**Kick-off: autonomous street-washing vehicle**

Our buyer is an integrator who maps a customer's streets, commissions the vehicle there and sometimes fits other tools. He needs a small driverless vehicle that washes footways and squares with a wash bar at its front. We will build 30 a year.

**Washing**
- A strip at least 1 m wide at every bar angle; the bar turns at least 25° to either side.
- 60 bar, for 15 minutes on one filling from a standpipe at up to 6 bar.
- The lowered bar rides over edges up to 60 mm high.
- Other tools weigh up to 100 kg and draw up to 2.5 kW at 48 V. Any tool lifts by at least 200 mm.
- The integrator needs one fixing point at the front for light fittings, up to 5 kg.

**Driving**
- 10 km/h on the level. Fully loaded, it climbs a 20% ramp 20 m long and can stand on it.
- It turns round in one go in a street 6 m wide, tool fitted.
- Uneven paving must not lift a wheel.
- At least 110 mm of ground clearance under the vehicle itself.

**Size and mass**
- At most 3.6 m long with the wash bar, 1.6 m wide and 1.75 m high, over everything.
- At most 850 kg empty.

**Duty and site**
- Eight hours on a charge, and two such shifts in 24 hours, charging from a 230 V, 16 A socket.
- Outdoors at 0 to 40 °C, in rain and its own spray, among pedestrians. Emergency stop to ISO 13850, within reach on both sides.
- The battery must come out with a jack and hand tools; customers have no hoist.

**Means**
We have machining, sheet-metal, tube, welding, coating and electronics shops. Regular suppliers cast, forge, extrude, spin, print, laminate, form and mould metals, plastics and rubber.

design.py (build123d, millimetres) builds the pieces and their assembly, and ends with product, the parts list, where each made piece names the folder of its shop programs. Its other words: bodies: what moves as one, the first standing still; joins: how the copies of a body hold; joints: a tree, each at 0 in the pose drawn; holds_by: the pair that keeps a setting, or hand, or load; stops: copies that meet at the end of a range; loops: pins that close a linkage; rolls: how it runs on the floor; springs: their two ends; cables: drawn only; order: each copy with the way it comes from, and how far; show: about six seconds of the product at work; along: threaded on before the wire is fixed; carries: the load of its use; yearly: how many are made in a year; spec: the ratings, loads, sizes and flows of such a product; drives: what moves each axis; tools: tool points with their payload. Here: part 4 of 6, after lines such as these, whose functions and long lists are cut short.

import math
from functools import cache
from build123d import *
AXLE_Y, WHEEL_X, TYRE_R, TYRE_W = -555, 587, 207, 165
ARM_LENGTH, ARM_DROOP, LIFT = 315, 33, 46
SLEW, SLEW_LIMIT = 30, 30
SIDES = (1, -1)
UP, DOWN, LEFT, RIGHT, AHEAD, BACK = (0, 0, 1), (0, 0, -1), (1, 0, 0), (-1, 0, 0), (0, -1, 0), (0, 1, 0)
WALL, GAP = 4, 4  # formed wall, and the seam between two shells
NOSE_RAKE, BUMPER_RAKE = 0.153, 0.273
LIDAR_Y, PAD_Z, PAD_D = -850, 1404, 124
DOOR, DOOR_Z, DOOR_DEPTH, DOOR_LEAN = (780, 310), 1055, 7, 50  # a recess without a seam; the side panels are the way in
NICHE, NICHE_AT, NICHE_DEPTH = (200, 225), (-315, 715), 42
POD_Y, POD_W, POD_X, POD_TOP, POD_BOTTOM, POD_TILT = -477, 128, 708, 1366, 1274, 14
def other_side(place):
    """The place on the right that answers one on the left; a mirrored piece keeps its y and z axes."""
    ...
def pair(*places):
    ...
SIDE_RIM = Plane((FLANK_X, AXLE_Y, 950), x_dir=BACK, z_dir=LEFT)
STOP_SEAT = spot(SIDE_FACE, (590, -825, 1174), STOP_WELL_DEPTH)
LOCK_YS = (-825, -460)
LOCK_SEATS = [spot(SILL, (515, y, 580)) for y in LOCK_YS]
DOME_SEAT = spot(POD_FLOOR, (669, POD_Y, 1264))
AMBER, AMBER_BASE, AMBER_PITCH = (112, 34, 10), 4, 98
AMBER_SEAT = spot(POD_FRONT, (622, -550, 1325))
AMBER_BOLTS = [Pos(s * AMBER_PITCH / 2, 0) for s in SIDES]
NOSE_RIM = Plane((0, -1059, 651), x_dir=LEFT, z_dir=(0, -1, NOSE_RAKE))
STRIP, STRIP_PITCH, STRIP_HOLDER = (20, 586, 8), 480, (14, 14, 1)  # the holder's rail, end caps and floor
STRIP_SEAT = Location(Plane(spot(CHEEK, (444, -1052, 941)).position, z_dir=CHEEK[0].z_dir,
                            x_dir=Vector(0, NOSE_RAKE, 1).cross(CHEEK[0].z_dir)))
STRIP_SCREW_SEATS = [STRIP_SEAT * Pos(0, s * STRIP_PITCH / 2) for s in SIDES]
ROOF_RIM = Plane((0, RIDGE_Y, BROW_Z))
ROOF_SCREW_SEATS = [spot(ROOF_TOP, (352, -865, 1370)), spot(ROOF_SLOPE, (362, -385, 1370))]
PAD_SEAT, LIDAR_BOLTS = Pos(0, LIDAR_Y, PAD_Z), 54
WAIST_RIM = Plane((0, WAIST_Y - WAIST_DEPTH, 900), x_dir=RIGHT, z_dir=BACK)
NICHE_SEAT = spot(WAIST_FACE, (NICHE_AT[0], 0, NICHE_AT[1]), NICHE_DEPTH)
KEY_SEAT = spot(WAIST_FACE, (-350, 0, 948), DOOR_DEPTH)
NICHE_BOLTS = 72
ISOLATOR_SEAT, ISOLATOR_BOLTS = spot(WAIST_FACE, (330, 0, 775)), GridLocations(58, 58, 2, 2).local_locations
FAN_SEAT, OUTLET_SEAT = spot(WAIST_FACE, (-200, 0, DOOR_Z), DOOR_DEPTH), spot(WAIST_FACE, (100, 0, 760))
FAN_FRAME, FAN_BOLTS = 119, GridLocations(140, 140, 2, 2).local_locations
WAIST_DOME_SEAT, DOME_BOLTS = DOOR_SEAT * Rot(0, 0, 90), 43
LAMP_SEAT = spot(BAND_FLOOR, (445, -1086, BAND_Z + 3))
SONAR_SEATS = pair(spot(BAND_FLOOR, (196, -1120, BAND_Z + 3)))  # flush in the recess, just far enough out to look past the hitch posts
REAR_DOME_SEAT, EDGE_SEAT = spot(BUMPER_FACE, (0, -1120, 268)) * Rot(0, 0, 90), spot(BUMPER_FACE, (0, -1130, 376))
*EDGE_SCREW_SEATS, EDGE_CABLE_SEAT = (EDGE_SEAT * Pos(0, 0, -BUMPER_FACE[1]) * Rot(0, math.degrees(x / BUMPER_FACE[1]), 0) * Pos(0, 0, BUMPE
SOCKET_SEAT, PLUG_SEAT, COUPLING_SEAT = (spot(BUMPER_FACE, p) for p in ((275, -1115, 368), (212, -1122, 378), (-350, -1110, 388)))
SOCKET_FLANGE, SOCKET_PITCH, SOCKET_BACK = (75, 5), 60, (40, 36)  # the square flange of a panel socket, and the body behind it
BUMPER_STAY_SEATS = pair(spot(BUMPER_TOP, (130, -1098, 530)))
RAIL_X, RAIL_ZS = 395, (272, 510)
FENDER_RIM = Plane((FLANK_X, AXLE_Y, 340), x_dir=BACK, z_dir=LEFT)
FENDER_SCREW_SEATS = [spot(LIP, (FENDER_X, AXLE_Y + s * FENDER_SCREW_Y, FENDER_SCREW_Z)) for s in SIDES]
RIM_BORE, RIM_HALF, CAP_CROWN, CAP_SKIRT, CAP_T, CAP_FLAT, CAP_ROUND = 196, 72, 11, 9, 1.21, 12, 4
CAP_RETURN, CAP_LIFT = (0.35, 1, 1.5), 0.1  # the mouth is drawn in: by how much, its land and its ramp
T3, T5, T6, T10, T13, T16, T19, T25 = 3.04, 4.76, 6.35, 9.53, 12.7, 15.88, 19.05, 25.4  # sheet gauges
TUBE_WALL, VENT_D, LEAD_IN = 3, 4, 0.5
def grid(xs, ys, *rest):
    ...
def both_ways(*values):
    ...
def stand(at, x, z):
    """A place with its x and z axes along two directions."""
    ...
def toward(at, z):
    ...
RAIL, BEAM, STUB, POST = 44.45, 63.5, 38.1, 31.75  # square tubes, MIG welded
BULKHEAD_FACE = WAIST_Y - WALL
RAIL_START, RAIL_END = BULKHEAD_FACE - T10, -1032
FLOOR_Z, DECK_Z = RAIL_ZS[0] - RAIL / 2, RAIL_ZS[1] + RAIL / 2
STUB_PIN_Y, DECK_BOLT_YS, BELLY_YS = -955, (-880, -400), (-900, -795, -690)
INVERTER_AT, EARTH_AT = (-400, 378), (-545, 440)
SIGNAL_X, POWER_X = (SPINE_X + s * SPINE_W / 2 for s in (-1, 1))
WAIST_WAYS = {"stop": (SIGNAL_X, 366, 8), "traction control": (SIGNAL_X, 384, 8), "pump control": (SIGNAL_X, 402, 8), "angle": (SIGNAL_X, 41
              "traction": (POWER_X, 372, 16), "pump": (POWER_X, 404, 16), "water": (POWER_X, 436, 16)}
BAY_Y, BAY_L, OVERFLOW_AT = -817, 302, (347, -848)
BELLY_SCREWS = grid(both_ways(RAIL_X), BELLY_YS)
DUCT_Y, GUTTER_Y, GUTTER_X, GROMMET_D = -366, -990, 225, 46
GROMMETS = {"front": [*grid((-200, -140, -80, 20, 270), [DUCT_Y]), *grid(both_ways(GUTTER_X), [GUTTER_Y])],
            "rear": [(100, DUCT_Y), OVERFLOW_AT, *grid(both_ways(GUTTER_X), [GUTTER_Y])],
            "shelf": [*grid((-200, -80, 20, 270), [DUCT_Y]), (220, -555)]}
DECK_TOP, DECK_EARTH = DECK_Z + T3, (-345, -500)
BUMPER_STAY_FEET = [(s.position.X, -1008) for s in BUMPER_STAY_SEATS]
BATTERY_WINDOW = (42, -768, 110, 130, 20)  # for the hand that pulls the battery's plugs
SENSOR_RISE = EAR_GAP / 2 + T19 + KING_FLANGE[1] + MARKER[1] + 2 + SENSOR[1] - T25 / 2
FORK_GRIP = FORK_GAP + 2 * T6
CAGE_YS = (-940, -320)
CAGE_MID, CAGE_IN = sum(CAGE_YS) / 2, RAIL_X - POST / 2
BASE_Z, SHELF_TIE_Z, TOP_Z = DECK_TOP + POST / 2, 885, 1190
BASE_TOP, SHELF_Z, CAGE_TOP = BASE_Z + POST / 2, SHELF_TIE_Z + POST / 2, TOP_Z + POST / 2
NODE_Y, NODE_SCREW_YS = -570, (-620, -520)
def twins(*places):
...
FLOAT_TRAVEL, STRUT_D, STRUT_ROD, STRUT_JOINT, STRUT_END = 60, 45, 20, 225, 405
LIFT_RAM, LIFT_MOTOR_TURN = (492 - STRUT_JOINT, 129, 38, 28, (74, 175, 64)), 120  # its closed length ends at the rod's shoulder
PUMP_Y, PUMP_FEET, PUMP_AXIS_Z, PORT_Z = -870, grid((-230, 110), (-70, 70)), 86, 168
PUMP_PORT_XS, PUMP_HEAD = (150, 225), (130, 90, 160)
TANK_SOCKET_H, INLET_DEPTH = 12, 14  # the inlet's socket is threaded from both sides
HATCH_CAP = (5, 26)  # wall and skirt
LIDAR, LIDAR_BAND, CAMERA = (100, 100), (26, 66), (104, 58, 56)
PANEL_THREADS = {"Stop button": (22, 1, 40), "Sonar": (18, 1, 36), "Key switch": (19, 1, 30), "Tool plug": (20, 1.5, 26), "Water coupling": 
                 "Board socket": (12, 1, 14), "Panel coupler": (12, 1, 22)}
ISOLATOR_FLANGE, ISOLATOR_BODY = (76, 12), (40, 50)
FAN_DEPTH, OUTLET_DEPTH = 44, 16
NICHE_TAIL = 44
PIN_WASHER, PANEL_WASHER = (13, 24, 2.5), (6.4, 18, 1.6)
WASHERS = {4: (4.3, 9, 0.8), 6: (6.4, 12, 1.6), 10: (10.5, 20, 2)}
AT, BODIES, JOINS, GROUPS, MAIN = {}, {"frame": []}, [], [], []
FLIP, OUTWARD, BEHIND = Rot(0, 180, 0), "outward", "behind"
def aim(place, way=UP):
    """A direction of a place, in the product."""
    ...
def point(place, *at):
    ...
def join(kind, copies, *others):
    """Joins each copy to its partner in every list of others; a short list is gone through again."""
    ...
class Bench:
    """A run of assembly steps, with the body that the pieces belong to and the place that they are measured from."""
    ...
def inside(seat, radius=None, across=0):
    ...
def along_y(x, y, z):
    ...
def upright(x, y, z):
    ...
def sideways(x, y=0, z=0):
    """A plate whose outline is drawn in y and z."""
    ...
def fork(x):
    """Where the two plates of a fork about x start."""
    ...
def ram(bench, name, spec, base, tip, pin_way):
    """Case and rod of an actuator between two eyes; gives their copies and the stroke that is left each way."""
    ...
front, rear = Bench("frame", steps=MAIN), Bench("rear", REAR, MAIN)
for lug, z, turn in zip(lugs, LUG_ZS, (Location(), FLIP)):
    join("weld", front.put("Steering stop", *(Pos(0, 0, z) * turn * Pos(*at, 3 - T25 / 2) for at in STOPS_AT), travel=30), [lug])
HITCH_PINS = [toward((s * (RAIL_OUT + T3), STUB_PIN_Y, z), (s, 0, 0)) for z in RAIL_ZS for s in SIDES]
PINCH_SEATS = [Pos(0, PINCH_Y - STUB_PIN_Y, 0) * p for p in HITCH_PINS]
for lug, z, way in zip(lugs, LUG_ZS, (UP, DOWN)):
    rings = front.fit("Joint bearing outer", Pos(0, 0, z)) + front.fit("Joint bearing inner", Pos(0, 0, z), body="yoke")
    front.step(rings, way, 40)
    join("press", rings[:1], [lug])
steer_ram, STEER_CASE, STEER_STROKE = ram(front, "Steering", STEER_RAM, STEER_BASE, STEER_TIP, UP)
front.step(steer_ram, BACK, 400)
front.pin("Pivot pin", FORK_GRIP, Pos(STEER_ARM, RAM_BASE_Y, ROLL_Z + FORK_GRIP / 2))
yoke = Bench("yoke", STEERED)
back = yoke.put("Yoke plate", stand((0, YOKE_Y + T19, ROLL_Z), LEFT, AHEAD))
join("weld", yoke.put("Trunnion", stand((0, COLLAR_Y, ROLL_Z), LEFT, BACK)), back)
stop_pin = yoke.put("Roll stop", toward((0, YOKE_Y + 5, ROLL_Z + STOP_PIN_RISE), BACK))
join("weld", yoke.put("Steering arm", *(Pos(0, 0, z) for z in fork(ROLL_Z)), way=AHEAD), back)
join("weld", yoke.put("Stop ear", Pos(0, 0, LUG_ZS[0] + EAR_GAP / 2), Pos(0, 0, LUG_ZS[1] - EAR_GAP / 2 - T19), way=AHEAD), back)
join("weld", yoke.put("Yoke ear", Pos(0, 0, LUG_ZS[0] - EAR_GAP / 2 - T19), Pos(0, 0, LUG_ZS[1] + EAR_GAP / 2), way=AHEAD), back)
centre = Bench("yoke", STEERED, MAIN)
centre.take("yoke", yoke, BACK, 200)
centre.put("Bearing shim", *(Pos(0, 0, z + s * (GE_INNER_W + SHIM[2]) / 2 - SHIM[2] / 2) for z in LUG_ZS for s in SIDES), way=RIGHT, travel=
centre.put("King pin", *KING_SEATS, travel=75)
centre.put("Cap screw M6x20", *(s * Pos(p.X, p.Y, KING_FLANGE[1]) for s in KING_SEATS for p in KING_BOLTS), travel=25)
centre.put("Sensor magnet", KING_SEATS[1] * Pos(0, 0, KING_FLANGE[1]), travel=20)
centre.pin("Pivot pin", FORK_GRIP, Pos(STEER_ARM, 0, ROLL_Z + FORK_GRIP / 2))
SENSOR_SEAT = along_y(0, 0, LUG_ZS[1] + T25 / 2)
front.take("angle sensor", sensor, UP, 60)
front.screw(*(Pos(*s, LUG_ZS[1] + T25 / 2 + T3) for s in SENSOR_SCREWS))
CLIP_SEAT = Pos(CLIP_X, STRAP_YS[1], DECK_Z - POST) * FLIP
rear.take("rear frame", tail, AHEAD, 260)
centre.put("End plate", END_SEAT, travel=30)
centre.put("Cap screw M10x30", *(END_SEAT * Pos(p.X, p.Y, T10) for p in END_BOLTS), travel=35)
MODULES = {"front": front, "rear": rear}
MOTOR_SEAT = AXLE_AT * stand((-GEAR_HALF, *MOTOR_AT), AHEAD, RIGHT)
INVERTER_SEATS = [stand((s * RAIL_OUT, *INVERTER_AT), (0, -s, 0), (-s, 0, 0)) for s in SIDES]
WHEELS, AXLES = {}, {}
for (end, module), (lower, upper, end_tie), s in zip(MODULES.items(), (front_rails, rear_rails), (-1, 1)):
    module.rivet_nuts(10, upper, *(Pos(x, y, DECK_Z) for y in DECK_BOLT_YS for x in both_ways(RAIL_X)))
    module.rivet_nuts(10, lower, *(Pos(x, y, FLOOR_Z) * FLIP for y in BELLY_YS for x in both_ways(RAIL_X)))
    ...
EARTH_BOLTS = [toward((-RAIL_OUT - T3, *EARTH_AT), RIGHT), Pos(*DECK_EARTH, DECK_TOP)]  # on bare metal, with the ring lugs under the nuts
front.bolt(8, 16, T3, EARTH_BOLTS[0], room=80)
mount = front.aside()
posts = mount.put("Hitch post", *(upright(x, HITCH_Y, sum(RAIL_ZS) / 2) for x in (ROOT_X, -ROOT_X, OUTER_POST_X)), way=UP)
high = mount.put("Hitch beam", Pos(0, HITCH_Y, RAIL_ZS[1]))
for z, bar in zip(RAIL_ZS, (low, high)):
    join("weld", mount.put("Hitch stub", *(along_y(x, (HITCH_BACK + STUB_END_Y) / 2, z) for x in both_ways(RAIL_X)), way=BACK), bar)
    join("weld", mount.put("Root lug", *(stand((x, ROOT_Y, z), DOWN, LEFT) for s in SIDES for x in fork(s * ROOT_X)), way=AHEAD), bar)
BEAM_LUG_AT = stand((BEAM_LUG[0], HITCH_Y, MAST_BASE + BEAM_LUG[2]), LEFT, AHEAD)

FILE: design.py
join("weld", mount.put("Beam plate", Pos(0, HITCH_FRONT, RAIL_ZS[1] - T13), way=AHEAD) + mount.put("Beam lug", BEAM_LUG_AT, way=UP), high)
mount.put("Washer M10", BEAM_LUG_AT * Pos(0, 0, T13), travel=10)
mount.put("Bolt M10x16", BEAM_LUG_AT * Pos(0, 0, T13 + WASHERS[10][2]), travel=20)
lean = math.radians(MAST_LEAN)
LEG_X, LEG_Z = MAST_FOOT_X - math.tan(lean) * (MAST_UNDER - MAST_BASE) / 2, (MAST_BASE + MAST_UNDER) / 2
legs = mount.put("Mast leg", *(stand((s * LEG_X, HITCH_Y, LEG_Z), (-s * math.sin(lean), 0, math.cos(lean)), (0, -s, 0)) for s in SIDES), way=UP)
top = mount.put("Mast top", stand((0, HITCH_Y, MAST_TOP_Z), LEFT, AHEAD), way=UP)
join("weld", legs, high, top)
join("weld", mount.put("Mast cheek", *map(sideways, fork(0)), way=UP), top)
spacer = mount.aside(Pos(0, 0, MAST_EYE[1] + 18 - SPACER_L))
join("weld", spacer.put("Mast spacer", stand((0, SPACER_Y, SPACER_L / 2), UP, RIGHT)), spacer.put("Mast peg", Pos(0, HITCH_Y, 0), way=DOWN))
mount.take("mast spacer", spacer, UP, 200)
mount.bolt(8, 55, FORK_GRIP, *(toward((FORK_GRIP / 2, SPACER_Y - 4, z), LEFT) for z in MAST_BOLT_ZS))
front.take("hitch frame", mount, AHEAD, 280)
front.put("Hitch pin", *HITCH_PINS, travel=75)
front.put("Bolt M12x30", *(p * Pos(0, 0, 30 - T3 - (RAIL - STUB) / 2) for p in PINCH_SEATS), travel=35)

BATTERY_AT, PUMP_AT = Pos(0, BAY_Y, FLOOR_Z), Pos(0, PUMP_Y, FLOOR_Z + MOUNT[1])
trays = {end: module.aside() for end, module in MODULES.items()}
for tray in trays.values():
    tray.put("Belly plate", Pos(0, 0, FLOOR_Z - T5))
trays["front"].put("Battery", BATTERY_AT)
trays["front"].put("Cap screw M10x20", *(BATTERY_AT * Pos(x, y, -T5) * FLIP for x, y in BATTERY_BOLTS), travel=25)
PUMP_PORTS = [PUMP_AT * stand((x, PUMP_HEAD[1] / 2, PORT_Z), RIGHT, BACK) for x in PUMP_PORT_XS]
pump = rear.aside()
pump.put("Pump", PUMP_AT)
pump.put("Rubber mount", *(PUMP_AT * Pos(x, y, -MOUNT[1]) for x, y in PUMP_FEET), way=DOWN, travel=20)
pump.put("Strainer", PUMP_PORTS[0], travel=20)
pump.put("Water valve", PUMP_PORTS[1], travel=20)
trays["rear"].take("pump", pump, UP, 60)
trays["rear"].screw(*(PUMP_AT * Pos(x, y, -MOUNT[1] - T5) * FLIP for x, y in PUMP_FEET), length=12)

# ---------------------------------------------------------------- decks, upper frames and what they carry
TANK_AT = Pos(0, TANK_Y, DECK_TOP)
TANK_MOUTHS = [TANK_AT * p * Pos(0, 0, TANK_SOCKET_H) for p in TANK_PORTS]
SHELF_TOP = SHELF_Z + T3
UNIT_AT = {name: Pos(*at, z) for layout, z in ((DECK_UNITS, DECK_TOP), (SHELF_UNITS, SHELF_TOP), (NODE_UNITS, CAGE_TOP + T3)) for name, at in layout.items()}
UNIT_AT["Computer"] = Pos(*COMPUTER_AT, SHELF_TOP + MOUNT[1])
DECK_UNIT_SCREWS = [UNIT_AT[name] * Pos(x, y) for name in DECK_UNITS for x, y in unit_bolts(name)]
SHELF_SCREWS = grid(both_ways(WAIST_BRACKET.place().position.X), CAGE_YS, SHELF_Z)
BOARD_SEAT, COVER_AT = Pos(*BOARD_AT, SHELF_Z + STANDOFF), Pos(*BOARD_AT, SHELF_TOP)

for end, module in MODULES.items():
    floor = module.aside()
    stay_feet = [stand((*f, DECK_TOP), AHEAD, UP) for f in BUMPER_STAY_FEET]
    sheet = floor.put(f"{end.title()} deck", Pos(0, 0, DECK_Z))
    floor.rivet_nuts(6, sheet, *stay_feet)
    floor.put("Blanking plug", *(Pos(*g, DECK_Z) for g in KEY_WAYS), travel=15)
    floor.put("Grommet", *(Pos(*g, DECK_Z) for g in GROMMETS[end]), travel=15)
    if end == "front":
        floor.rivet_nuts(6, sheet, *DECK_UNIT_SCREWS)
        join("glue", floor.put("Battery seal", Pos(*BATTERY_WINDOW[:2], DECK_Z) * FLIP, travel=20), sheet)
        floor.bolt(8, 16, T3, EARTH_BOLTS[1])
    else:
        floor.put("Tank chock", *CHOCKS)
        floor.bolt(8, 20, T5 + T3, *CHOCK_BOLTS)
    module.take(f"{end} deck", floor, UP, 60)
    MAIN.append({"put": module.fit("Bumper stay", *stay_feet), "path": [aim(module.at, (0, 42, 0)), [0, 0, 60]]})
    module.screw(*stay_feet, lift=T5)
    module.panel_screw(*BUMPER_STAY_SEATS)
    join("glue", module.put("Deck seal", Pos(0, 0, DECK_TOP)), sheet)
    if end == "front":
        for name in DECK_UNITS:
            module.put(name, UNIT_AT[name], travel=40)
        module.screw(*DECK_UNIT_SCREWS, lift=UNIT_FLANGE[1])

    cage = module.aside()  # TIG welded
    sills = cage.put("Base rail", along_y(RAIL_X, CAGE_MID, BASE_Z))
    ties = cage.put("Chin tie", Pos(0, CAGE_YS[0], BASE_Z), way=RIGHT) + cage.put("Cage tie", Pos(0, CAGE_YS[1], BASE_Z), way=RIGHT)
    sills += cage.put("Base rail", along_y(-RAIL_X, CAGE_MID, BASE_Z), way=RIGHT)
    join("weld", ties, sills[:1], sills[1:])
    posts = cage.put("Cage post", *(upright(x, y, (BASE_Z + TOP_Z) / 2) for y in CAGE_YS for x in both_ways(RAIL_X)), way=UP)
    tapped_at = [(sills, [(x, y, BASE_TOP) for y in LOCK_YS for x in both_ways(RAIL_X)])]
    if end == "front":
        bearers = cage.put("Cage tie", *(Pos(0, y, SHELF_TIE_Z) for y in CAGE_YS), way=UP, travel=400)
        join("weld", bearers, posts[::2], posts[1::2])
        tapped_at.append((bearers, SHELF_SCREWS))
    rails = cage.put("Top rail", *(along_y(x, CAGE_MID, TOP_Z) for x in both_ways(RAIL_X)))
    join("weld", posts, sills, rails)
    ties += cage.put("Brow tie", Pos(0, CAGE_YS[0], TOP_Z)) + cage.put("Cage tie", Pos(0, CAGE_YS[1], TOP_Z))
    join("weld", ties[2:], rails[:1], rails[1:])
    tapped_at.append((rails, [(x, y, CAGE_TOP) for y in TOP_RAIL_YS for x in both_ways(RAIL_X)]))
    tapped_at += [([tie], [p.position for p in twins(bracket.place())]) for tie, bracket in zip(ties, (CHIN_BRACKET, WAIST_BRACKET, BROW_BRACKET, DOOR_BRACKET))]
    for tubes, places in tapped_at:
        cage.rivet_nuts(6, tubes, *map(Pos, places))
    cage.put("Cap screw M6x16", *twins(*SIDE_PEGS), travel=22)
    module.take(f"{end} upper frame", cage, UP, 660)
    module.put("Cap screw M10x25", *(Pos(x, y, DECK_TOP + TUBE_WALL) for x, y in grid(both_ways(RAIL_X), DECK_BOLT_YS)), travel=110, singly=True)

    if end == "front":
        shelf = module.aside()
        sheet = shelf.put("Shelf", Pos(0, 0, SHELF_Z))
        shelf.put("Grommet", *(Pos(*g, SHELF_Z) for g in GROMMETS["shelf"]), travel=15)
        join("press", shelf.put("Standoff", *(Pos(BOARD_AT[0] + x, BOARD_AT[1] + y, SHELF_Z) for x, y in BOARD_HOLES), way=DOWN, travel=15), sheet)
        shelf.put("Vehicle board", BOARD_SEAT)
        shelf.put("Screw M3x6", *(BOARD_SEAT * Pos(x, y, BOARD_T) for x, y in BOARD_HOLES), travel=15)
        cover_screws = [COVER_AT * Pos(x, y) for x, y in COVER_SCREWS]
        shelf.rivet_nuts(6, sheet, *cover_screws)
        shelf.put("Board gasket", COVER_AT)
        hood = shelf.aside(COVER_AT)
        hood.put("Board cover", Location())
        for x, y in BOARD_PLUGS.values():
            hood.fitting("Board socket", Pos(x, y, COVER_H))
        shelf.take("hood", hood, UP, 60)
        shelf.screw(*cover_screws, length=20, lift=COVER_FLANGE[2])
        for name in SHELF_UNITS:
            shelf.unit(name, UNIT_AT[name])
        computer = shelf.aside(UNIT_AT["Computer"])
        computer.put("Computer", Location())
        computer.put("Rubber mount", *(Pos(x, y, -MOUNT[1]) for x, y in unit_bolts("Computer")), way=DOWN, travel=20)
        shelf.take("computer", computer, UP, 40)
        shelf.screw(*(UNIT_AT["Computer"] * Pos(x, y, -MOUNT[1] - T3) * FLIP for x, y in unit_bolts("Computer")), length=12)
        GROUPS.append({"group": "shelf", "steps": shelf.steps})
        MAIN.append({"put": ["@shelf"], "path": [[0, 0, 20], [0, -700, 0]]})
        module.screw(*map(Pos, SHELF_SCREWS), lift=T3, singly=True)
    else:
        vessel = module.aside()
        tank = vessel.put("Tank", TANK_AT)
        outlet, inlet, *roof_ports = (TANK_AT * p for p in TANK_PORTS)
        join("weld", vessel.put("Tank socket", outlet, *roof_ports, travel=20) + vessel.put("Inlet socket", inlet, travel=20), tank)  # spin welded
        vessel.put("Level sensor", TANK_MOUTHS[2], travel=20)
        vessel.put("Breather", TANK_MOUTHS[4], travel=20)
        valve_seat, hatch = inlet * Pos(0, 0, -INLET_DEPTH) * FLIP, TANK_AT * HATCH_SEAT
        _, y, z = hatch.position - (valve_seat * Pos(0, 14, 26)).position
        vessel.steps.append({"put": vessel.fit("Float valve", valve_seat), "path": [aim(module.at, move) for move in ((0, -20, 0), (0, y + 20, z), (-200, 0, 0))]})
        lid, band = vessel.fit("Hatch cap", hatch * Pos(0, 0, HATCH_H)), vessel.fit("Hatch band", hatch * Pos(0, 0, HATCH_H - HATCH_CAP[1] / 2))
        vessel.step(lid + band, RIGHT, 30)
        join("clamp", lid, tank, band)
        module.take("tank", vessel, UP, 700)
        module.put("Shut-off valve", TANK_MOUTHS[0], travel=20)
        module.put("Filler tail", *TANK_MOUTHS[1::2], travel=20)
        for k, y in enumerate(STRAP_YS):
            strap = module.aside(Pos(0, y, DECK_TOP))
            band = strap.put("Tank strap", Location())
            join("weld", strap.put("Strap stud", *(Pos(x, 0, STRAP_END + STRAP_STUD_LAP) for x in both_ways(STRAP_STUD_X)), way=OUTWARD), band)
            module.take(f"strap {k + 1}", strap, UP, 740)
            nuts = module.fit("Lock nut M10", *(Pos(x, y, DECK_Z - POST) * FLIP for x in both_ways(STRAP_STUD_X)))
            past_axle = [[(STRAP_YS[0] - y) * v for v in aim(module.at, BACK)]] * k  # all four come up through the open bay
            MAIN.append({"put": nuts, "path": [[0, 0, -30], *past_axle, [0, 0, -290]]})
    node = module.aside()
    node.put("Node shelf", along_y(0, NODE_Y, CAGE_TOP))
    node.unit("Sensor node", UNIT_AT["Sensor node"])
    for x, y in grid(both_ways(COUPLER_X), COUPLER_YS.values()):
        node.fitting("Panel coupler", Pos(x, y, CAGE_TOP + T3), sheet=T3)
    if end == "rear":
        node.unit("Modem", UNIT_AT["Modem"])
    module.take(f"{end} node", node, UP, 60)
    module.screw(*(Pos(x, y, CAGE_TOP + T3) for x, y in grid(both_ways(RAIL_X), NODE_SCREW_YS)))
    nut_seats = [s * Pos(0, 0, -WALL) for s in LOCK_SEATS], *([s * Pos(0, 0, -depth - 0.05)] for s, depth in zip(ROOF_SCREW_SEATS, STAY_DEPTHS))
    for piece, places, seats in zip(("Lock bracket", "End stay", "Waist stay"), (LOCK_BRACKETS, END_STAY[:1], WAIST_STAY[:1]), nut_seats):
        module.rivet_nuts(6, module.put(piece, *twins(*places), travel=20, singly=True), *pair(*seats), kind=" long")
        module.screw(*twins(*places), lift=T5, travel=90, singly=True)
    module.take(f"{end} tray", trays[end], DOWN, 400)
    module.put("Cap screw M10x20", *(Pos(x, y, FLOOR_Z - T5) * FLIP for x, y in BELLY_SCREWS), travel=25)

# ---------------------------------------------------------------- panels and wheels
LIDAR_SEAT = PAD_SEAT * Pos(0, 0, PEDESTAL[1])
CAMERA_SEAT = PAD_SEAT * stand((0, -PEDESTAL[0] / 2, CAMERA_Z), LEFT, AHEAD)
PAD_SCREWS = [PAD_SEAT * Pos(x, y, -WALL - T3) * FLIP for x, y in PAD_BOLTS]


def panel_feet(module, high, low, floating=False):
    """The low screws are brought in through the open side, past the corner post."""
    (module.panel_screw if floating else module.screw)(*(foot * Pos(0, 0, T5) for foot in high))
    for foot in low:
        x, y, _ = foot.position
        moves = [(0, 0, 60), (math.copysign(CAGE_IN - 20, x) - x, 0, 0), (0, math.copysign(65, CAGE_MID - y), 0), (math.copysign(400, x), 0, 0)]
        for piece, z in (("Panel washer", T5), ("Screw M6x16", T5 + PANEL_WASHER[2])) if floating else (("Screw M6x16", T5),):
            MAIN.append({"put": module.fit(piece, foot * Pos(0, 0, z)), "path": [aim(module.at, move) for move in moves]})


for end, module in MODULES.items():
    waist = module.aside()
    shell = waist.put("Service panel" if end == "front" else "Waist panel", WAIST_RIM.location)
    feet = twins(DOOR_BRACKET.place()), twins(WAIST_BRACKET.place())
    join("glue", waist.put("Door bracket", *feet[0], way=AHEAD) + waist.put("Waist bracket", *feet[1], way=AHEAD), shell)
    waist.fitting("Key switch", KEY_SEAT)
    waist.put("Charging inlet" if end == "front" else "Water filler", NICHE_SEAT)
    waist.put("Screw M5x12", *(inside(NICHE_SEAT * Pos(x, y)) for x, y in grid(both_ways(NICHE_BOLTS / 2), both_ways(NICHE_BOLTS / 2))), travel=15)
    if end == "front":
        for piece, seat, bolts in (("Isolator", ISOLATOR_SEAT, ISOLATOR_BOLTS), ("Filter fan", FAN_SEAT, FAN_BOLTS), ("Outlet filter", OUTLET_SEAT, FAN_BOLTS)):
            waist.put(piece, seat)
            waist.put("Screw M5x12", *(inside(seat * p) for p in bolts), travel=15)
        waist.dome(WAIST_DOME_SEAT)
    module.take(f"{end} waist panel", waist, BACK, 110)
    panel_feet(module, *feet)

    nose = module.aside()
    shell = nose.put("End panel", NOSE_RIM.location)
    feet = twins(BROW_BRACKET.place()), twins(CHIN_BRACKET.place())
    join("glue", nose.put("Brow bracket", *feet[0], way=BACK) + nose.put("Chin bracket", *feet[1], way=BACK), shell)
    join("glue", nose.put("Brow seal", NOSE_RIM.location, way=BACK, travel=30), shell)
    for seat, turn in zip(pair(STRIP_SEAT), (0, 180)):
        nose.step(nose.fit("Light strip", seat * Pos(0, 0, STRIP_HOLDER[2])) + nose.fit("Strip holder", seat * Rot(0, 0, turn)), aim(seat), 20)
    nose.put("Screw M4x10", *map(inside, pair(*STRIP_SCREW_SEATS)), travel=15)
    GROUPS.append({"group": f"{end} end panel", "steps": nose.steps})
    MAIN.append({"put": [f"@{end} end panel"], "path": [[0, 0, 292], aim(module.at, (0, -260, 0))]})
    panel_feet(module, *feet, floating=True)

    roof = module.aside()
    shell = roof.put("Roof", ROOF_RIM.location)
    join("glue", roof.put("Eave seal", ROOF_RIM.location, way=DOWN, travel=20), shell)
    if end == "front":
        mast = module.aside()
        mast.put("Lidar pedestal", PAD_SEAT)
        mast.step(mast.fit("Camera", CAMERA_SEAT) + mast.fit("Camera glass", CAMERA_SEAT * Pos(0, 0, CAMERA[2] - 4)), AHEAD)
        mast.put("Cap screw M6x80", *(CAMERA_SEAT * Pos(x, 0, -PEDESTAL[0]) * FLIP for x in both_ways(CAMERA_PITCH / 2)), travel=85)
        roof.take("camera", mast, UP, 40)
        roof.step(roof.fit("Roof lidar", LIDAR_SEAT) + roof.fit("Lidar window", LIDAR_SEAT * Pos(0, 0, LIDAR_BAND[0])), UP)
    else:
        roof.put("Aerial", PAD_SEAT)
    bow = module.aside()
    strip = bow.put("Roof bow", BOW_PLANE.location)
    join("weld", bow.put("Backing plate", PAD_SEAT * Pos(0, 0, -WALL) * Rot(0, 0, 90)), strip)
    join("weld", bow.put("Bow rib", *(BOW_PLANE.location * stand((0, y + T5 / 2, BOW_END[1][1] - T5 / 2), LEFT, AHEAD) for y in both_ways(BOW_RIB_Y)), way=DOWN), strip)
    bow.put("Bow grommet", BOW_PLANE.location * Pos(0, 0, BOW_END[1][1] + T5 / 2) * FLIP, travel=15)
    roof.take(f"{end} bow", bow, DOWN, 160)
    roof.put("Cap screw M6x80" if end == "front" else "Screw M6x16", *PAD_SCREWS, travel=115)
    module.take(f"{end} roof", roof, (0, NOSE_RAKE, 1), 200)
    for seat, length in zip(ROOF_SCREW_SEATS, (25, 20)):
        module.panel_screw(*pair(seat), length=length, travel=30)

    for s, hand in zip(SIDES, ("Left", "Right")):
        on = (lambda p: p) if s > 0 else other_side
        side = module.aside()
        shell = side.put(f"{hand} side panel", on(SIDE_RIM.location))
        for piece, peg in zip(SIDE_BRACKETS, SIDE_PEGS):
            join("glue", side.put(piece, twins(peg)[s < 0], way=(-s, 0, 0)), shell)
        join("glue", side.put(f"{hand} side seal", on(SIDE_RIM.location), way=(-s, 0, 0), travel=20), shell)
        side.fitting("Stop button", on(STOP_SEAT))
        side.dome(on(DOME_SEAT))
        side.step(side.fit("Amber lamp", on(AMBER_SEAT)) + side.fit("Amber lens", on(AMBER_SEAT) * Pos(0, 0, AMBER_BASE)), aim(on(AMBER_SEAT)), 30)
        side.through_bolts(on(AMBER_SEAT), AMBER_BOLTS, AMBER_BASE)
        GROUPS.append({"group": f"{end} {hand.lower()} side", "steps": side.steps})
        MAIN.append({"put": [f"@{end} {hand.lower()} side"], "path": [[0, 0, 7], aim(module.at, (s * 160, 0, 0))],
                     "turn": {"at": point(module.at, s * (CAGE_IN - 2), 0, CAGE_TOP), "axis": aim(module.at, (0, -s, 0)), "angle": SIDE_SWING}})
        module.panel_screw(*map(on, LOCK_SEATS), length=20)
        fender = module.aside()
        shell = fender.put(f"{hand} fender", on(FENDER_RIM.location))
        join("glue", fender.put("Fender bracket", stand((0, AXLE_Y, 0), (s, 0, 0), UP), way=(-s, 0, -0.05), travel=120), shell)
        module.take(f"{end} {hand.lower()} fender", fender, (s, 0, 0), 300)
        module.panel_screw(*map(on, FENDER_SCREW_SEATS))

TYRES = {}
for wheel, (module, hub) in WHEELS.items():
    fitter = Bench(wheel, module.at * hub * Pos(0, 0, WHEEL_X - HUB_FACE), MAIN)
    rim, TYRES[wheel] = fitter.fit("Rim", Location()), fitter.fit("Tyre", Location())
    fitter.step(rim + TYRES[wheel], UP, 200)
    fitter.put("Wheel nut", *(Pos(p.X, p.Y, NUT_SEAT_Z) for p in STUDS), travel=25)
    join("snap", fitter.put("Hub cap", Pos(0, 0, RIM_HALF + CAP_LIFT + CAP_CROWN + CAP_SKIRT) * FLIP, way=UP), rim)

# ---------------------------------------------------------------- arms, head and wash bar
ARM_AT = {body: Pos(0, ROOT_Y, z) * Rot(ARM_DROOP, 0, 0) for body, z in zip(("lower arm", "upper arm"), RAIL_ZS)}
LIFT_BASE, LIFT_TIP = (0, *MAST_EYE), point(ARM_AT["lower arm"], 0, -LIFT_ALONG, LIFT_RISE)
LIFT_RUN = Vector(LIFT_TIP) - Vector(LIFT_BASE)
STRUT_AT, LIFT_CASE = stand(LIFT_BASE, LEFT, LIFT_RUN), stand(LIFT_TIP, LEFT, -LIFT_RUN)
LIFT_STROKE = [round(STRUT_JOINT + LIFT_RAM[0] + out - LIFT_RUN.length, 2) for out in (0, LIFT_RAM[1])]
for (body, at), z in zip(ARM_AT.items(), RAIL_ZS):
    arm = front.aside(at, body)
    nose = arm.put("Nose block", stand((0, -ARM_LENGTH, 0), BACK, LEFT))
    tubes = []
    for s in SIDES:
        tubes += arm.put("Arm bar" if body == "lower arm" else "Arm tube", stand((s * (ROOT_X + NOSE_X) / 2, -ARM_LENGTH / 2, 0), (s * (ROOT_X - NOSE_X), ARM_RUN, 0), (0, 0, -s)), way=BACK)
    roots = arm.put("Root block", *(stand((x, 0, 0), AHEAD, LEFT) for x in both_ways(ROOT_X)), way=BACK)
    join("weld", tubes, nose, roots)
    if body == "lower arm":
        tie = arm.put("Arm tie", Pos(0, -LIFT_ALONG, 0))
        join("weld", tie, tubes)
        join("weld", arm.put("Lift lug", *(stand((x, -LIFT_ALONG, LIFT_RISE), AHEAD, LEFT) for x in fork(0)), way=UP), tie)
    for block, x, y, w in zip(roots + nose, (ROOT_X, -ROOT_X, 0), (0, 0, -ARM_LENGTH), (ROOT_BLOCK_W, ROOT_BLOCK_W, NOSE_BLOCK_W)):
        join("press", arm.put("Pivot bush", *(toward((x + s * w / 2, y, 0), (s, 0, 0)) for s in SIDES), travel=20), [block])
    front.take(body, arm, AHEAD, 200)
    front.pin("Pivot pin", FORK_GRIP, *(toward((s * (ROOT_X + FORK_GRIP / 2), ROOT_Y, z), (s, 0, 0)) for s in SIDES))
    if body == "lower arm":  # the open vee of the upper arm then slides on round the actuator
        strut = front.aside(STRUT_AT, "lift rod")
        lift_ram = front.fit("Lift actuator", LIFT_CASE, body="lift case") + strut.fit("Lift rod", Pos(0, 0, STRUT_JOINT) * Rot(180, 0, 0))
        strut.step(lift_ram, UP)
        float_strut = strut.fit("Float rod", Location(), body="float rod") + strut.fit("Float tube", Location())
        float_spring = strut.fit("Float spring", Location())
        strut.step(float_strut + float_spring, DOWN, 220)
        front.take("lift strut", strut, (0, -0.8, 0.6), 160)
        front.pin("Pivot pin", FORK_GRIP, toward((FORK_GRIP / 2, *MAST_EYE), LEFT))
        Bench(body, steps=MAIN).pin("Pivot pin", FORK_GRIP, toward((FORK_GRIP / 2, *LIFT_TIP[1:]), LEFT))

CARRIER_AT = Pos(*point(ARM_AT["lower arm"], 0, -ARM_LENGTH, 0))
carrier = front.aside(CARRIER_AT, "carrier")
cheeks = carrier.put("Carrier cheek", sideways(CARRIER_GAP / 2))
shelves = carrier.put("Carrier shelf", *(Pos(0, 0, z) for z in SHELF_ZS), way=RIGHT)
cheeks += carrier.put("Carrier cheek", sideways(-CARRIER_GAP / 2 - T6), way=RIGHT)
join("weld", shelves + carrier.put("Slew arm", SLEW_ARM_AT, way=tuple(aim(SLEW_ARM_AT, BACK))), cheeks[:1], cheeks[1:])
tool = Bench("carrier", CARRIER_AT, MAIN)
tool.take("carrier", carrier, AHEAD, 340)
tool.pin("Carrier pin", HEAD_GRIP, *(toward((HEAD_GRIP / 2, 0, z), LEFT) for z in (0, ARM_SPACING)))

HEAD_AT = CARRIER_AT * Pos(0, -SLEW_AHEAD, 0) * Rot(0, 0, SLEW)
SLEEVE_Z, POST_L = SHELF_ZS[0] + T10 + PIVOT_FLANGE[1] + 0.1, HEAD_ZS[1] - HEAD_ZS[0] + 16
head = front.aside(HEAD_AT, "head")
top = head.put("Head top", Pos(0, -HEAD_AHEAD, HEAD_ZS[1]))
posts = head.put("Head post", *(upright(x, -HEAD_AHEAD, HEAD_ZS[1] - POST / 2 - POST_L / 2) for x in both_ways(HEAD_POST_X)), way=DOWN)
tie = head.put("Head tie", Pos(0, -HEAD_AHEAD, HEAD_ZS[0]), way=DOWN)
join("weld", posts, top, tie)
plates = head.put("Head plate", Pos(0, 0, HEAD_ZS[0] + POST / 2), Pos(0, 0, HEAD_ZS[1] - POST / 2 - T6), way=BACK)
sleeve = head.put("Slew sleeve", Pos(0, 0, SLEEVE_Z), travel=180)
join("weld", plates, tie + top, sleeve)
CLAMP_SEATS = [stand((s * CLAMP_X, -CLAMP_BASE, BAR_Z), (s, 0, 0), AHEAD) for s in SIDES]
join("weld", head.put("Clamp tab", *(p * Pos(0, 0, -T6) for p in CLAMP_SEATS)), posts)
TIP_AT = Pos(*SLEW_TIP_AT, SLEW_TIP_Z - CARRIER_AT.position.Z)
FORK_FLOOR, FORK_TOP = TIP_AT * Pos(0, 0, -ROD_BALL[0]), TIP_AT * Pos(0, 0, ROD_BALL[1] + BALL_FLOAT + T6)
join("weld", head.put("Switch tab", FORK_FLOOR * Pos(0, 0, -T6), way=BACK) + head.put("Fork tab", FORK_TOP * Pos(0, 0, -T6), way=BACK), posts[1:])
STUB_TOP = Pos(HEAD_POST_X, -HEAD_AHEAD, HEAD_ZS[1] + POST / 2 + HEAD_STUB[1])
join("weld", head.put("Head stub", STUB_TOP), top)
join("weld", head.put("Skid leg", *(sideways(x - T19 / 2) for x in both_ways(SKID_X)), way=DOWN), tie)
head.put("Washer M10", STUB_TOP, travel=10)
head.put("Bolt M10x16", STUB_TOP * Pos(0, 0, WASHERS[10][2]), travel=20)
head_screws = [Pos(x, -HEAD_AHEAD, HEAD_ZS[1] + POST / 2) for x in HEAD_SCREW_XS]
head.rivet_nuts(6, top, *head_screws)
head.put("Cap screw M6x16", *head_screws, travel=22)
TRIP_SEAT = FORK_FLOOR * Pos(*TRIP_AT)
head.put("Trip switch", TRIP_SEAT, way=DOWN, travel=8)
head.put("Back nut M18", TRIP_SEAT * Pos(0, 0, -T6) * FLIP, travel=TRIP_L - T6 + 1)
head.put("Skid", *(sideways(x - SKID_W / 2) for x in both_ways(SKID_X)), way=DOWN)
toes = [toward((x, SKID_NOSE[0], TOE_BOLT_Z), AHEAD) for x in both_ways(SKID_X)]
head.put("Toe sleeve", *toes, travel=TOE_T + 5)

head.put("Bolt M10x50", *(p * Pos(0, 0, SKID_FLANGE[1]) for p in toes), travel=55)
heels = [toward((s * (SKID_X + side * SKID_W / 2), *HEEL_BOLT), (s * side, 0, 0)) for side in SIDES for s in SIDES]
head.put("Skid sleeve", *heels, travel=20)
head.bolt(10, 65, SKID_W + 2 * SKID_FLANGE[1], *(p * Pos(0, 0, SKID_FLANGE[1]) for p in heels[:2]))
join("press", head.put("Pivot bush", Pos(0, 0, SLEEVE_Z) * FLIP, Pos(0, 0, SLEEVE_Z + SLEEVE_L), travel=20), sleeve)
SLEW_BASE, SLEW_TIP = point(CARRIER_AT, *SLEW_BALL), point(HEAD_AT * TIP_AT, 0, 0, 0)
slew_ram, SLEW_CASE, SLEW_STROKE = ram(front, "Slew", SLEW_RAM, SLEW_BASE, SLEW_TIP, UP)
balls = tool.fit("Ram ball", SLEW_ARM_AT * Pos(0, 0, T16 + STUD_RISE)) + front.fit("Rod ball", Pos(*SLEW_TIP), body="head")
MAIN.append({"put": slew_ram + balls, "path": [[0, 0, 32], [-200, -40, 0]]})
tool.bolt(10, 70, T16 + STUD_RISE + BALL_TOP, SLEW_ARM_AT * Pos(0, 0, T16 + STUD_RISE + BALL_TOP))
tool.take("head", head, AHEAD, 120)
tool.pin("Slew pin", SLEW_GRIP, Pos(0, -SLEW_AHEAD, SHELF_ZS[1] + T10))
fitter = Bench("head", HEAD_AT, MAIN)
fitter.put("Shear pin", FORK_TOP, travel=SHEAR_L + 1)
fitter.put("E-clip", FORK_TOP * Pos(0, 0, CLIP_Z - E_CLIP[2] - 0.05) * Rot(0, 0, -90), way=BACK, travel=15)

BAR_AT = HEAD_AT * Pos(0, -BAR_AHEAD, BAR_Z)
BOSS_SEATS = [stand((x, 0, BOSS_SUNK - BAR_D / 2), LEFT, DOWN) for x in NOZZLE_XS] + [Pos(INLET_X, 0, BAR_D / 2 - BOSS_SUNK)]
bar = front.aside(BAR_AT, "head")  # TIG welded
tube = bar.put("Spray tube", Location())
join("weld", bar.put("Bar plug", *(toward((s * BAR_L / 2, 0, 0), (s, 0, 0)) for s in SIDES), travel=20) + bar.put("Nozzle boss", *BOSS_SEATS, travel=20), tube)
bar.put("Nozzle", *(p * Pos(0, 0, BOSS_L) for p in BOSS_SEATS[:-1]), travel=20)  # set in thread sealant, the slots along the bar
INLET_AT = BOSS_SEATS[-1] * Pos(0, 0, BOSS_L) * Rot(0, 0, -SLEW)
bar.put("Inlet swivel", INLET_AT, travel=20)
fitter.put("Bar clamp", *CLAMP_SEATS)
fitter.take("wash bar", bar, AHEAD, 60)
CLAMP_FACES = [p * Pos(0, 0, 2 * CLAMP[2] + 1) for p in CLAMP_SEATS]
fitter.put("Bar clamp", *(p * FLIP for p in CLAMP_FACES), way=AHEAD)
fitter.put("Cap screw M6x50", *(p * Pos(0, y) for p in CLAMP_FACES for y in both_ways(CLAMP_PITCH / 2)))


# ================================================================ cables and hoses inside the covers
CABLES, BEND = [], 4  # bend radius in diameters
POWER, SIGNAL, EARTH, HOSE, WATER_HOSE = "#d9621c rubber", "#45484c rubber", "#7fae2e rubber", "black rubber", "#2a5ea8 rubber"
CEILING, UNDER_EAVE = CAGE_TOP + 115, CAGE_TOP + 25
# The loops across the waist leave each clamp straight, fall outward, and still hang slack at full lock and roll
# Like the ties, the woven sleeves that keep them from chafing on the joint's plates are left out
WAIST_LOOP_LEAD, WAIST_LOOP_FALL, WAIST_LOOP_SPLAY, WAIST_LOOP_SAG = 42, (20, 42, 50), 65, 105


def cable(d, finish, *runs):
    """Each run is a bench and the corners of the cable's way on it; between two runs it hangs free. Ties and plugs are left out."""
    through = []
    for bench, *corners in runs:
        corners = [(bench.at * Pos(c)).position for c in corners]
        legs = [b - a for a, b in zip(corners, corners[1:])]
        wants = [0, *(BEND * d * math.tan(math.radians(a.get_angle(b)) / 2) for a, b in zip(legs, legs[1:])), 0]
        shares = [min(1, (leg.length - 1) / max(a + b, 1)) for leg, a, b in zip(legs, wants, wants[1:])]
        cuts = [want * min(a, b) for want, a, b in zip(wants, [1, *shares], [*shares, 1])]
        for k, leg in enumerate(legs):
            way = leg.normalized()
            start, end = corners[k] + way * cuts[k], corners[k + 1] - way * cuts[k + 1]
            for p in (start, end) if (end - start).length > 4 else (end if k == len(legs) - 1 else start,):
                through.append([bench.body, [round(v, 1) for v in p], [round(v, 3) for v in way]])
    CABLES.append({"d": d, "finish": finish, "through": through})


def out_of(place, run, start=0):
    """The end of a cable on a place, and its first corner."""
    return [(place * Pos(0, 0, z)).position for z in (start, start + run)]


def into(place, run, start=0):
    return out_of(place, run, start)[::-1]


def socket(name, k, seat=None):
    (_, _, h), sockets = UNITS[name]
    return (seat or UNIT_AT[name]) * Pos(*sockets[k][:2], h + SOCKET_H)


def up_from(name, k, z):
    at = socket(name, k).position
    return [at, Vector(at.X, at.Y, z)]


def down_to(name, k, z):
    return up_from(name, k, z)[::-1]


def duct(x, *zs, y=0):
    """Corners above and below a grommet of the row at the waist."""
    return [(x, DUCT_Y + y, z) for z in zs]


def gutter(x, *zs, y=0):
    """Corners above and below a grommet at the outer end of a deck."""
    return [(x, GUTTER_Y + y, z) for z in zs]


def across_waist(name, finish, before, after):
    """A cable that is held only in the clamps of both frames, and hangs between them in a free loop beside the lower lug."""
    x, z, d = WAIST_WAYS[name]
    out, along, down = WAIST_LOOP_FALL
    ends = [[(s * x, RAIL_START - T19 - 17, z), (s * x, BULKHEAD_FACE + WAIST_LOOP_LEAD, z), (s * (x + out), BULKHEAD_FACE + WAIST_LOOP_LEAD + along, z - down)] for s in (-1, 1)]
    bottom = [(-x - WAIST_LOOP_SPLAY, y, z - WAIST_LOOP_SAG - x / 2) for y in (-8, 8)]  # a line further from the steering axis hangs deeper
    cable(d, finish, (front, *before, *ends[0]), (centre, *bottom), (rear, *ends[1][::-1], *after))


def inverter(side, k):
    return socket("Inverter", k, INVERTER_SEATS[side])


BOX, SAFETY, NODE, STEERING, TRACTION = "Distribution box", "Safety controller", "Sensor node", 0, 1
OVER_BOX, OVER_SHELF, SOCKET_ROW = DECK_TOP + 195, SHELF_TOP + 115, INVERTER_AT[1] + 45

# ---------------------------------------------------------------- 48 V
PLUS, OVER_ALL = "#b8241c rubber", ISOLATOR_SEAT.position.Z


def from_battery(k, x, z):
    return [(BATTERY_AT * Pos(BATTERY_SOCKETS[k][0] + x, BATTERY_SOCKETS[k][1], v)).position for v in (BATTERY[2] + SOCKET_H, z - FLOOR_Z)]


def behind(piece, seat, run, x=0):
    """From the back of a panel fitting."""
    return out_of(seat * FLIP * Pos(x, 0), run, PANEL_THREADS[piece][2])


def to_box(y):
    return [p + Vector(0, y, 0) for p in down_to(BOX, 0, OVER_ALL)]


cable(14, PLUS, (front, *from_battery(0, 8, OVER_ALL), (338, -660, OVER_ALL), *into(ISOLATOR_SEAT * FLIP * Pos(8, 0), 60, ISOLATOR_BODY[1])))
cable(14, PLUS, (front, *out_of(ISOLATOR_SEAT * FLIP * Pos(-8, 0), 140, ISOLATOR_BODY[1]), *to_box(8)))
cable(14, HOSE, (front, *from_battery(0, -8, OVER_ALL), *to_box(-8)))
cable(16, POWER, (front, *up_from(BOX, 1, OVER_BOX + 5), *duct(-200, OVER_BOX + 5, 468, y=-2), *into(inverter(TRACTION, 0), 55)))
across_waist("traction", POWER, [*up_from(BOX, 2, OVER_BOX), *duct(-148, OVER_BOX, WAIST_WAYS["traction"][1], y=-7)], [(155, -380, 385), (100, -425, 440), (-170, -450, 470), *into(inverter(TRACTION, 0), 60)])
across_waist("pump", POWER, [*up_from(BOX, 3, OVER_BOX), *duct(-134, OVER_BOX, WAIST_WAYS["pump"][1] + 20, y=7)], [(POWER_X + 2, -352, 405), *into(inverter(STEERING, 0), 70)])
cable(14, POWER, (front, *up_from(BOX, 4, OVER_BOX), *duct(262, OVER_BOX, SOCKET_ROW, y=8), *into(inverter(STEERING, 0), 18)))
cable(20, POWER, (front, *up_from("Charger", 1, OVER_BOX + 10), *down_to(BOX, 8, OVER_BOX + 10)))
cable(12, POWER, (front, *up_from(BOX, 9, OVER_BOX + 25), *down_to("Converter", 0, OVER_BOX + 25)))
cable(12, POWER, (front, *out_of(NICHE_SEAT * FLIP * Pos(-3, 0), 40, NICHE_TAIL), (-362, -480, NICHE_AT[1]), (-362, -765, NICHE_AT[1]), *down_to("Charger", 0, NICHE_AT[1])))
cable(20, POWER, (front, *up_from(BOX, 10, OVER_BOX + 10), (-20, -900, OVER_BOX + 10), *gutter(GUTTER_X + 9, OVER_BOX + 10, 470, y=3), *into(SOCKET_SEAT * FLIP, 75, SOCKET_BACK[1])))
cable(5, EARTH, (front, *up_from("Charger", 2, 690), *into(EARTH_BOLTS[1], 690 - DECK_TOP - 5.3, 5.3)))
cable(5, EARTH, (front, *out_of(EARTH_BOLTS[1] * FLIP, 24, 16), *into(EARTH_BOLTS[0] * FLIP, 24, 16)))

# ---------------------------------------------------------------- motors, brakes and encoders
for module in MODULES.values():
    cable(14, POWER, (module, *out_of(inverter(TRACTION, 1), 30), *into(MOTOR_SEAT * Pos(-18, MOTOR_R + 16, MOTOR_L - 30), 35)))
    cable(8, SIGNAL, (module, *out_of(inverter(TRACTION, 2), 35), (-277, -322, 385), *into(MOTOR_SEAT * toward((-77, 0, MOTOR_L + 22), RIGHT), 36)))
d, _, apart = STEER_RAM[4]
for k, size, finish, z in ((1, 12, POWER, 76), (2, 8, SIGNAL, 50)):  # they enter near the pivot, in an S that takes up the actuator's swing
    cable(size, finish, (front, *out_of(inverter(STEERING, k), 12)), (Bench("steering case", STEER_CASE), *into(toward((apart, d / 2, z), BACK), 12)))
for k, size, finish, x in ((1, 14, POWER, 0), (2, 8, SIGNAL, 20)):
    held, _, z = point(CLIP_SEAT, CLIP_REACH + (CLIP_BORE - size) / (2 if k == 1 else -2), 0, CLIP_T + CLIP_BORE / 2)
    cable(size, finish, (rear, *out_of(inverter(STEERING, k), 68 - x), (held, -490 - x, z), (held, -620 - x, z), (x - 180, -700 - x, 490),
                         *into(PUMP_AT * toward((x - 180, 35, PUMP_AXIS_Z + 94), BACK), 45)))

# ---------------------------------------------------------------- control and safety lines
cable(8, SIGNAL, (front, *up_from(SAFETY, 0, OVER_SHELF), *duct(-200, OVER_SHELF, 480, y=12), *into(inverter(TRACTION, 3), 45)))
across_waist("traction control", SIGNAL, [*up_from(SAFETY, 1, OVER_SHELF), *duct(-92, OVER_SHELF, 390, y=5)], [(115, -335, 388), (40, -350, 445), (-250, -312, 440), *into(inverter(TRACTION, 3), 30)])
across_waist("pump control", SIGNAL, [*up_from(SAFETY, 2, OVER_SHELF), *duct(-81, OVER_SHELF, 405, y=12)], [(SIGNAL_X + 4, -400, 402), (260, -470, 405), *into(inverter(STEERING, 3), 30)])
cable(8, SIGNAL, (front, *up_from(SAFETY, 3, OVER_SHELF + 12), *duct(276, OVER_SHELF + 12, 470, y=-9), (290, -462, 440), *into(inverter(STEERING, 3), 16)))
cable(8, SIGNAL, (front, *up_from(SAFETY, 4, OVER_SHELF), *duct(-70, OVER_SHELF, OVER_BOX - 20, y=4), *down_to(BOX, 6, OVER_BOX - 20)))
cable(6, SIGNAL, (front, *up_from(SAFETY, 7, OVER_SHELF - 18), *duct(9, OVER_SHELF - 18, 795), *down_to("Tool driver", 3, 795)))
cable(8, SIGNAL, (front, *up_from(SAFETY, 5, CEILING - 15), *down_to(NODE, 15, CEILING - 15)))
cable(8, SIGNAL, (front, *from_battery(1, 0, OVER_BOX - 28), (10, -740, OVER_BOX - 28), *down_to(BOX, 5, OVER_BOX - 28)))
cable(5, SIGNAL, (front, *out_of(NICHE_SEAT * FLIP * Pos(7, 0), 30, NICHE_TAIL), *duct(-214, 820, OVER_SHELF + 15, y=2), *down_to(SAFETY, 12, OVER_SHELF + 15)))
cable(6, SIGNAL, (front, *up_from("Charger", 3, 820), *duct(-195, 820, OVER_SHELF + 30, y=-8), *down_to(SAFETY, 11, OVER_SHELF + 30)))
cable(5, SIGNAL, (front, *up_from("Charger", 4, 680), (-90, -690, 680), (280, -690, 685), *down_to("Converter", 6, 685)))
cable(5, SIGNAL, (front, *behind("Key switch", KEY_SEAT, 48, 4), (200, -320, KEY_SEAT.position.Z), *duct(262, KEY_SEAT.position.Z, 820, y=6), *down_to("Converter", 5, 820)))


def coupler(k, name, y=0):
    """On the left or the right side."""
    return Pos(SIDES[k] * COUPLER_X, COUPLER_YS[name] + y, CAGE_TOP + T3)


def to_coupler(k, name, z, y=0):
    return into(coupler(k, name, y), z - CAGE_TOP - T3 - BOARD_SOCKET_H, BOARD_SOCKET_H)


def service_loop(k, name, y):
    """From under a coupler down, and up again inside the side panel at y."""
    start = behind("Panel coupler", coupler(k, name), 0)[0]
    return [start, (start.X, start.Y, LOOP_Z), (SIDES[k] * (COUPLER_X + 60), y, LOOP_Z)]


OVER_COUPLER = CAGE_TOP + 70
for k, plug in enumerate((8, 9)):
    cable(6, SIGNAL, (front, *up_from(SAFETY, plug, 1145), *((SIDES[k] * 350, -680, z) for z in (1145, OVER_COUPLER)), *to_coupler(k, "stop", OVER_COUPLER)))
    for module in MODULES.values():
        turn = behind("Stop button", pair(STOP_SEAT)[k], 35)
        cable(6, SIGNAL, (module, *service_loop(k, "stop", turn[1].Y), *turn[::-1]))
across_waist("stop", SIGNAL, [*up_from(SAFETY, 10, OVER_SHELF + 45), *duct(-188, OVER_SHELF + 45, WAIST_WAYS["stop"][1], y=5)],
             [*duct(88, WAIST_WAYS["stop"][1], OVER_COUPLER, y=7), (330, -470, OVER_COUPLER), *to_coupler(0, "stop", OVER_COUPLER, 3)])
cable(6, SIGNAL, (rear, *to_coupler(0, "stop", OVER_COUPLER, -3)[::-1], *((x, -680, OVER_COUPLER) for x in both_ways(360)), *to_coupler(1, "stop", OVER_COUPLER, 3)))
cable(5, SIGNAL, (rear, *to_coupler(1, "stop", OVER_COUPLER - 12, -3)[::-1], (-GUTTER_X - 12, -880, UNDER_EAVE + 10), *gutter(-GUTTER_X - 12, UNDER_EAVE + 10, EDGE_SEAT.position.Z),
                  *into(EDGE_CABLE_SEAT * FLIP, 40)))

# ---------------------------------------------------------------- 24 V and 12 V, computer and vehicle board
OVER_BOARD, RISER = SHELF_TOP + COVER_H + BOARD_SOCKET_H + 30, GROMMETS["shelf"][-1]


def to_board(name, z=OVER_BOARD):
    x, y = BOARD_PLUGS[name]
    return into(COVER_AT * Pos(x, y, COVER_H), z - SHELF_TOP - COVER_H - BOARD_SOCKET_H, BOARD_SOCKET_H)


def riser(x, y, *zs):
    return [(RISER[0] + x, RISER[1] + y, z) for z in zs]


cable(12, POWER, (front, *up_from("Converter", 1, OVER_BOX - 60), *down_to("Tool driver", 0, OVER_BOX - 60)))
cable(10, SIGNAL, (front, *up_from("Converter", 2, 700), *riser(-10, -3, 820, OVER_SHELF + 55), *down_to("Computer", 3, OVER_SHELF + 55)))
cable(12, SIGNAL, (front, *up_from("Converter", 3, 700), *riser(4, -8, 820, 1040), (200, -465, 1160), (200, -465, CEILING), *down_to(NODE, 17, CEILING)))
cable(6, SIGNAL, (front, *up_from("Converter", 4, 700), *riser(10, 6, 820, OVER_BOARD), *to_board("supply")))
cable(6, SIGNAL, (front, *up_from("Tool driver", 1, 810), *riser(-3, 9, 860, OVER_BOARD), *to_board("tool")))
cable(6, SIGNAL, (front, *up_from("Computer", 2, OVER_SHELF + 40), *to_board("computer", OVER_SHELF + 40)))
for x, y in BOARD_PLUGS.values():
    cable(5, SIGNAL, (front, behind("Board socket", COVER_AT * Pos(x, y, COVER_H), 0)[0], (BOARD_SEAT * Pos(x, y, BOARD_T)).position))
cable(8, SIGNAL, (front, *up_from("Computer", 1, 1110), (20, -465, 1130), (25, -465, CEILING - 15), *down_to(NODE, 16, CEILING - 15)))
cable(6, SIGNAL, (front, *up_from(SAFETY, 6, OVER_SHELF), *to_board("safety", OVER_SHELF)))
cable(5, SIGNAL, (front, *behind("Key switch", KEY_SEAT, 56, -4), (70, -328, KEY_SEAT.position.Z), (135, -350, OVER_BOARD), *to_board("key")))
cable(6, SIGNAL, (front, *up_from(BOX, 7, OVER_BOX - 30), *duct(20, OVER_BOX - 30, OVER_BOARD + 12, y=-6), *to_board("distribution", OVER_BOARD + 12)))
x, z, d = WAIST_WAYS["angle"]
cable(d, SIGNAL, (front, *out_of(SENSOR_SEAT, 26, SENSOR_RISE + 14), (-50, -160, 600), (-55, -160, z + 20), (-x, -185, z), (-x, -310, z),
                  *duct(20, z + 40, OVER_BOARD + 40, y=6), *to_board("angle", OVER_BOARD + 40)))
across_waist("trunk", SIGNAL, [*up_from(NODE, 14, CEILING + 10), *duct(-80, CEILING + 10, WAIST_WAYS["trunk"][1], y=-8)], [*duct(100, WAIST_WAYS["trunk"][1], CEILING + 10, y=-6), *down_to(NODE, 17, CEILING + 10)])

# ---------------------------------------------------------------- sensors and lamps
OVER_NODE = CEILING - 3
for module in MODULES.values():
    for k, on in enumerate((lambda p: p, other_side)):
        side = lambda *points: [(x * SIDES[k], y, z) for x, y, z in points]
        for name, row, size, seat, shift in (("lidar", 3, 8, DOME_SEAT, 5), ("flasher", 2, 5, AMBER_SEAT, -6)):
            y = COUPLER_YS["lidar"] + 26 + shift
            cable(size, SIGNAL, (module, *up_from(NODE, 4 * k + row, OVER_NODE), *to_coupler(k, name, OVER_NODE)))
            cable(size, SIGNAL, (module, *service_loop(k, name, y), *side((COUPLER_X + 60, y, POD_BOTTOM), (COUPLER_X + 110, y, AMBER_SEAT.position.Z - 8)), *into(on(seat) * FLIP, 45 if seat is DOME_SEAT else 30)))
        cable(5, SIGNAL, (module, *up_from(NODE, 4 * k, OVER_NODE), *side((300, -980, UNDER_EAVE + 10)), *into(on(STRIP_SEAT) * FLIP, 40, -STRIP_HOLDER[2])))
        for row, x, seat, depth in ((8, GUTTER_X + 4, on(LAMP_SEAT), 0), (10, GUTTER_X - 4, SONAR_SEATS[k], PANEL_THREADS["Sonar"][2])):
            cable(5, SIGNAL, (module, *up_from(NODE, row + k, OVER_NODE), *side((x, -880, UNDER_EAVE), *gutter(x, UNDER_EAVE, seat.position.Z, y=-13)), *into(seat * FLIP, 30, depth)))
cable(8, SIGNAL, (front, *up_from(NODE, 18, CEILING + 25), (0, -410, CEILING + 25), *into(WAIST_DOME_SEAT * FLIP, 168)))
cable(8, SIGNAL, (rear, *up_from(NODE, 18, CEILING + 12), (150, -700, CEILING + 12), (GUTTER_X + 10, -900, UNDER_EAVE + 12), *gutter(GUTTER_X + 10, UNDER_EAVE + 12, 350, y=4), (40, -1055, 340),
                  *into(REAR_DOME_SEAT * FLIP, 60)))
cable(8, SIGNAL, (front, *up_from(NODE, 12, CEILING), *into(LIDAR_SEAT * Pos(5, 0) * FLIP, LIDAR_SEAT.position.Z - CEILING)))
cable(5, SIGNAL, (front, *up_from(NODE, 13, CEILING), (-3, LIDAR_Y, CEILING), *into(CAMERA_SEAT * Pos(-3, 0) * FLIP, PEDESTAL[0] / 2)))
for k, x in ((1, -4), (2, 4)):  # coaxial leads
    cable(6, SIGNAL, (rear, *up_from("Modem", k, CEILING - 5), (2 * x, -770 + 2 * x, CEILING - 5), *into(PAD_SEAT * Pos(x, 0) * FLIP, PAD_Z - CEILING + 5)))
cable(6, SIGNAL, (rear, *up_from("Modem", 0, OVER_NODE - 25), (-215, -585, OVER_NODE - 25), *down_to(NODE, 5, OVER_NODE - 25)))
cable(5, SIGNAL, (front, *up_from(NODE, 5, OVER_NODE - 25), (-180, -575, OVER_NODE - 25), (-170, -430, OVER_NODE - 25), (-160, -430, DOOR_Z + 50), *into(FAN_SEAT * Pos(-50, 50) * FLIP, 50, FAN_DEPTH)))
cable(5, SIGNAL, (rear, *up_from(NODE, 14, OVER_NODE), (-350, -365, UNDER_EAVE + 20), *into(KEY_SEAT * FLIP, 93, PANEL_THREADS["Key switch"][2])))
cable(6, SIGNAL, (rear, *up_from(NODE, 15, OVER_NODE), *into(TANK_MOUTHS[2], OVER_NODE - TANK_MOUTHS[2].position.Z - 26, 26)))
cable(6, SIGNAL, (rear, *up_from(NODE, 16, CEILING - 10), *duct(100, CEILING - 10, 490, y=8), (250, -420, 490), (250, -690, 490), *into(PUMP_PORTS[1] * Pos(0, 36, 50), 40)))

# ---------------------------------------------------------------- tool and water
plug_length = PANEL_THREADS["Tool plug"][2]
cable(12, POWER, (front, *up_from("Tool driver", 2, OVER_BOX - 70), *gutter(GUTTER_X - 9, OVER_BOX - 70, PLUG_SEAT.position.Z, y=3), out_of(PLUG_SEAT * FLIP, 0, plug_length)[0]))
lower_arm, (d, length, apart) = Bench("lower arm", ARM_AT["lower arm"]), LIFT_RAM[4]
cable(7, HOSE, (front, *out_of(PLUG_SEAT * Pos(-4, 0), 50, 40)), (lower_arm, (132, -72, 58), (112, -84, 56)),
      (Bench("lift case", LIFT_CASE * Rot(0, 0, LIFT_MOTOR_TURN)), *into(toward((apart, -d / 2, GEARBOX_Z + 50), AHEAD), 18)))
_, length, apart = SLEW_RAM[4]
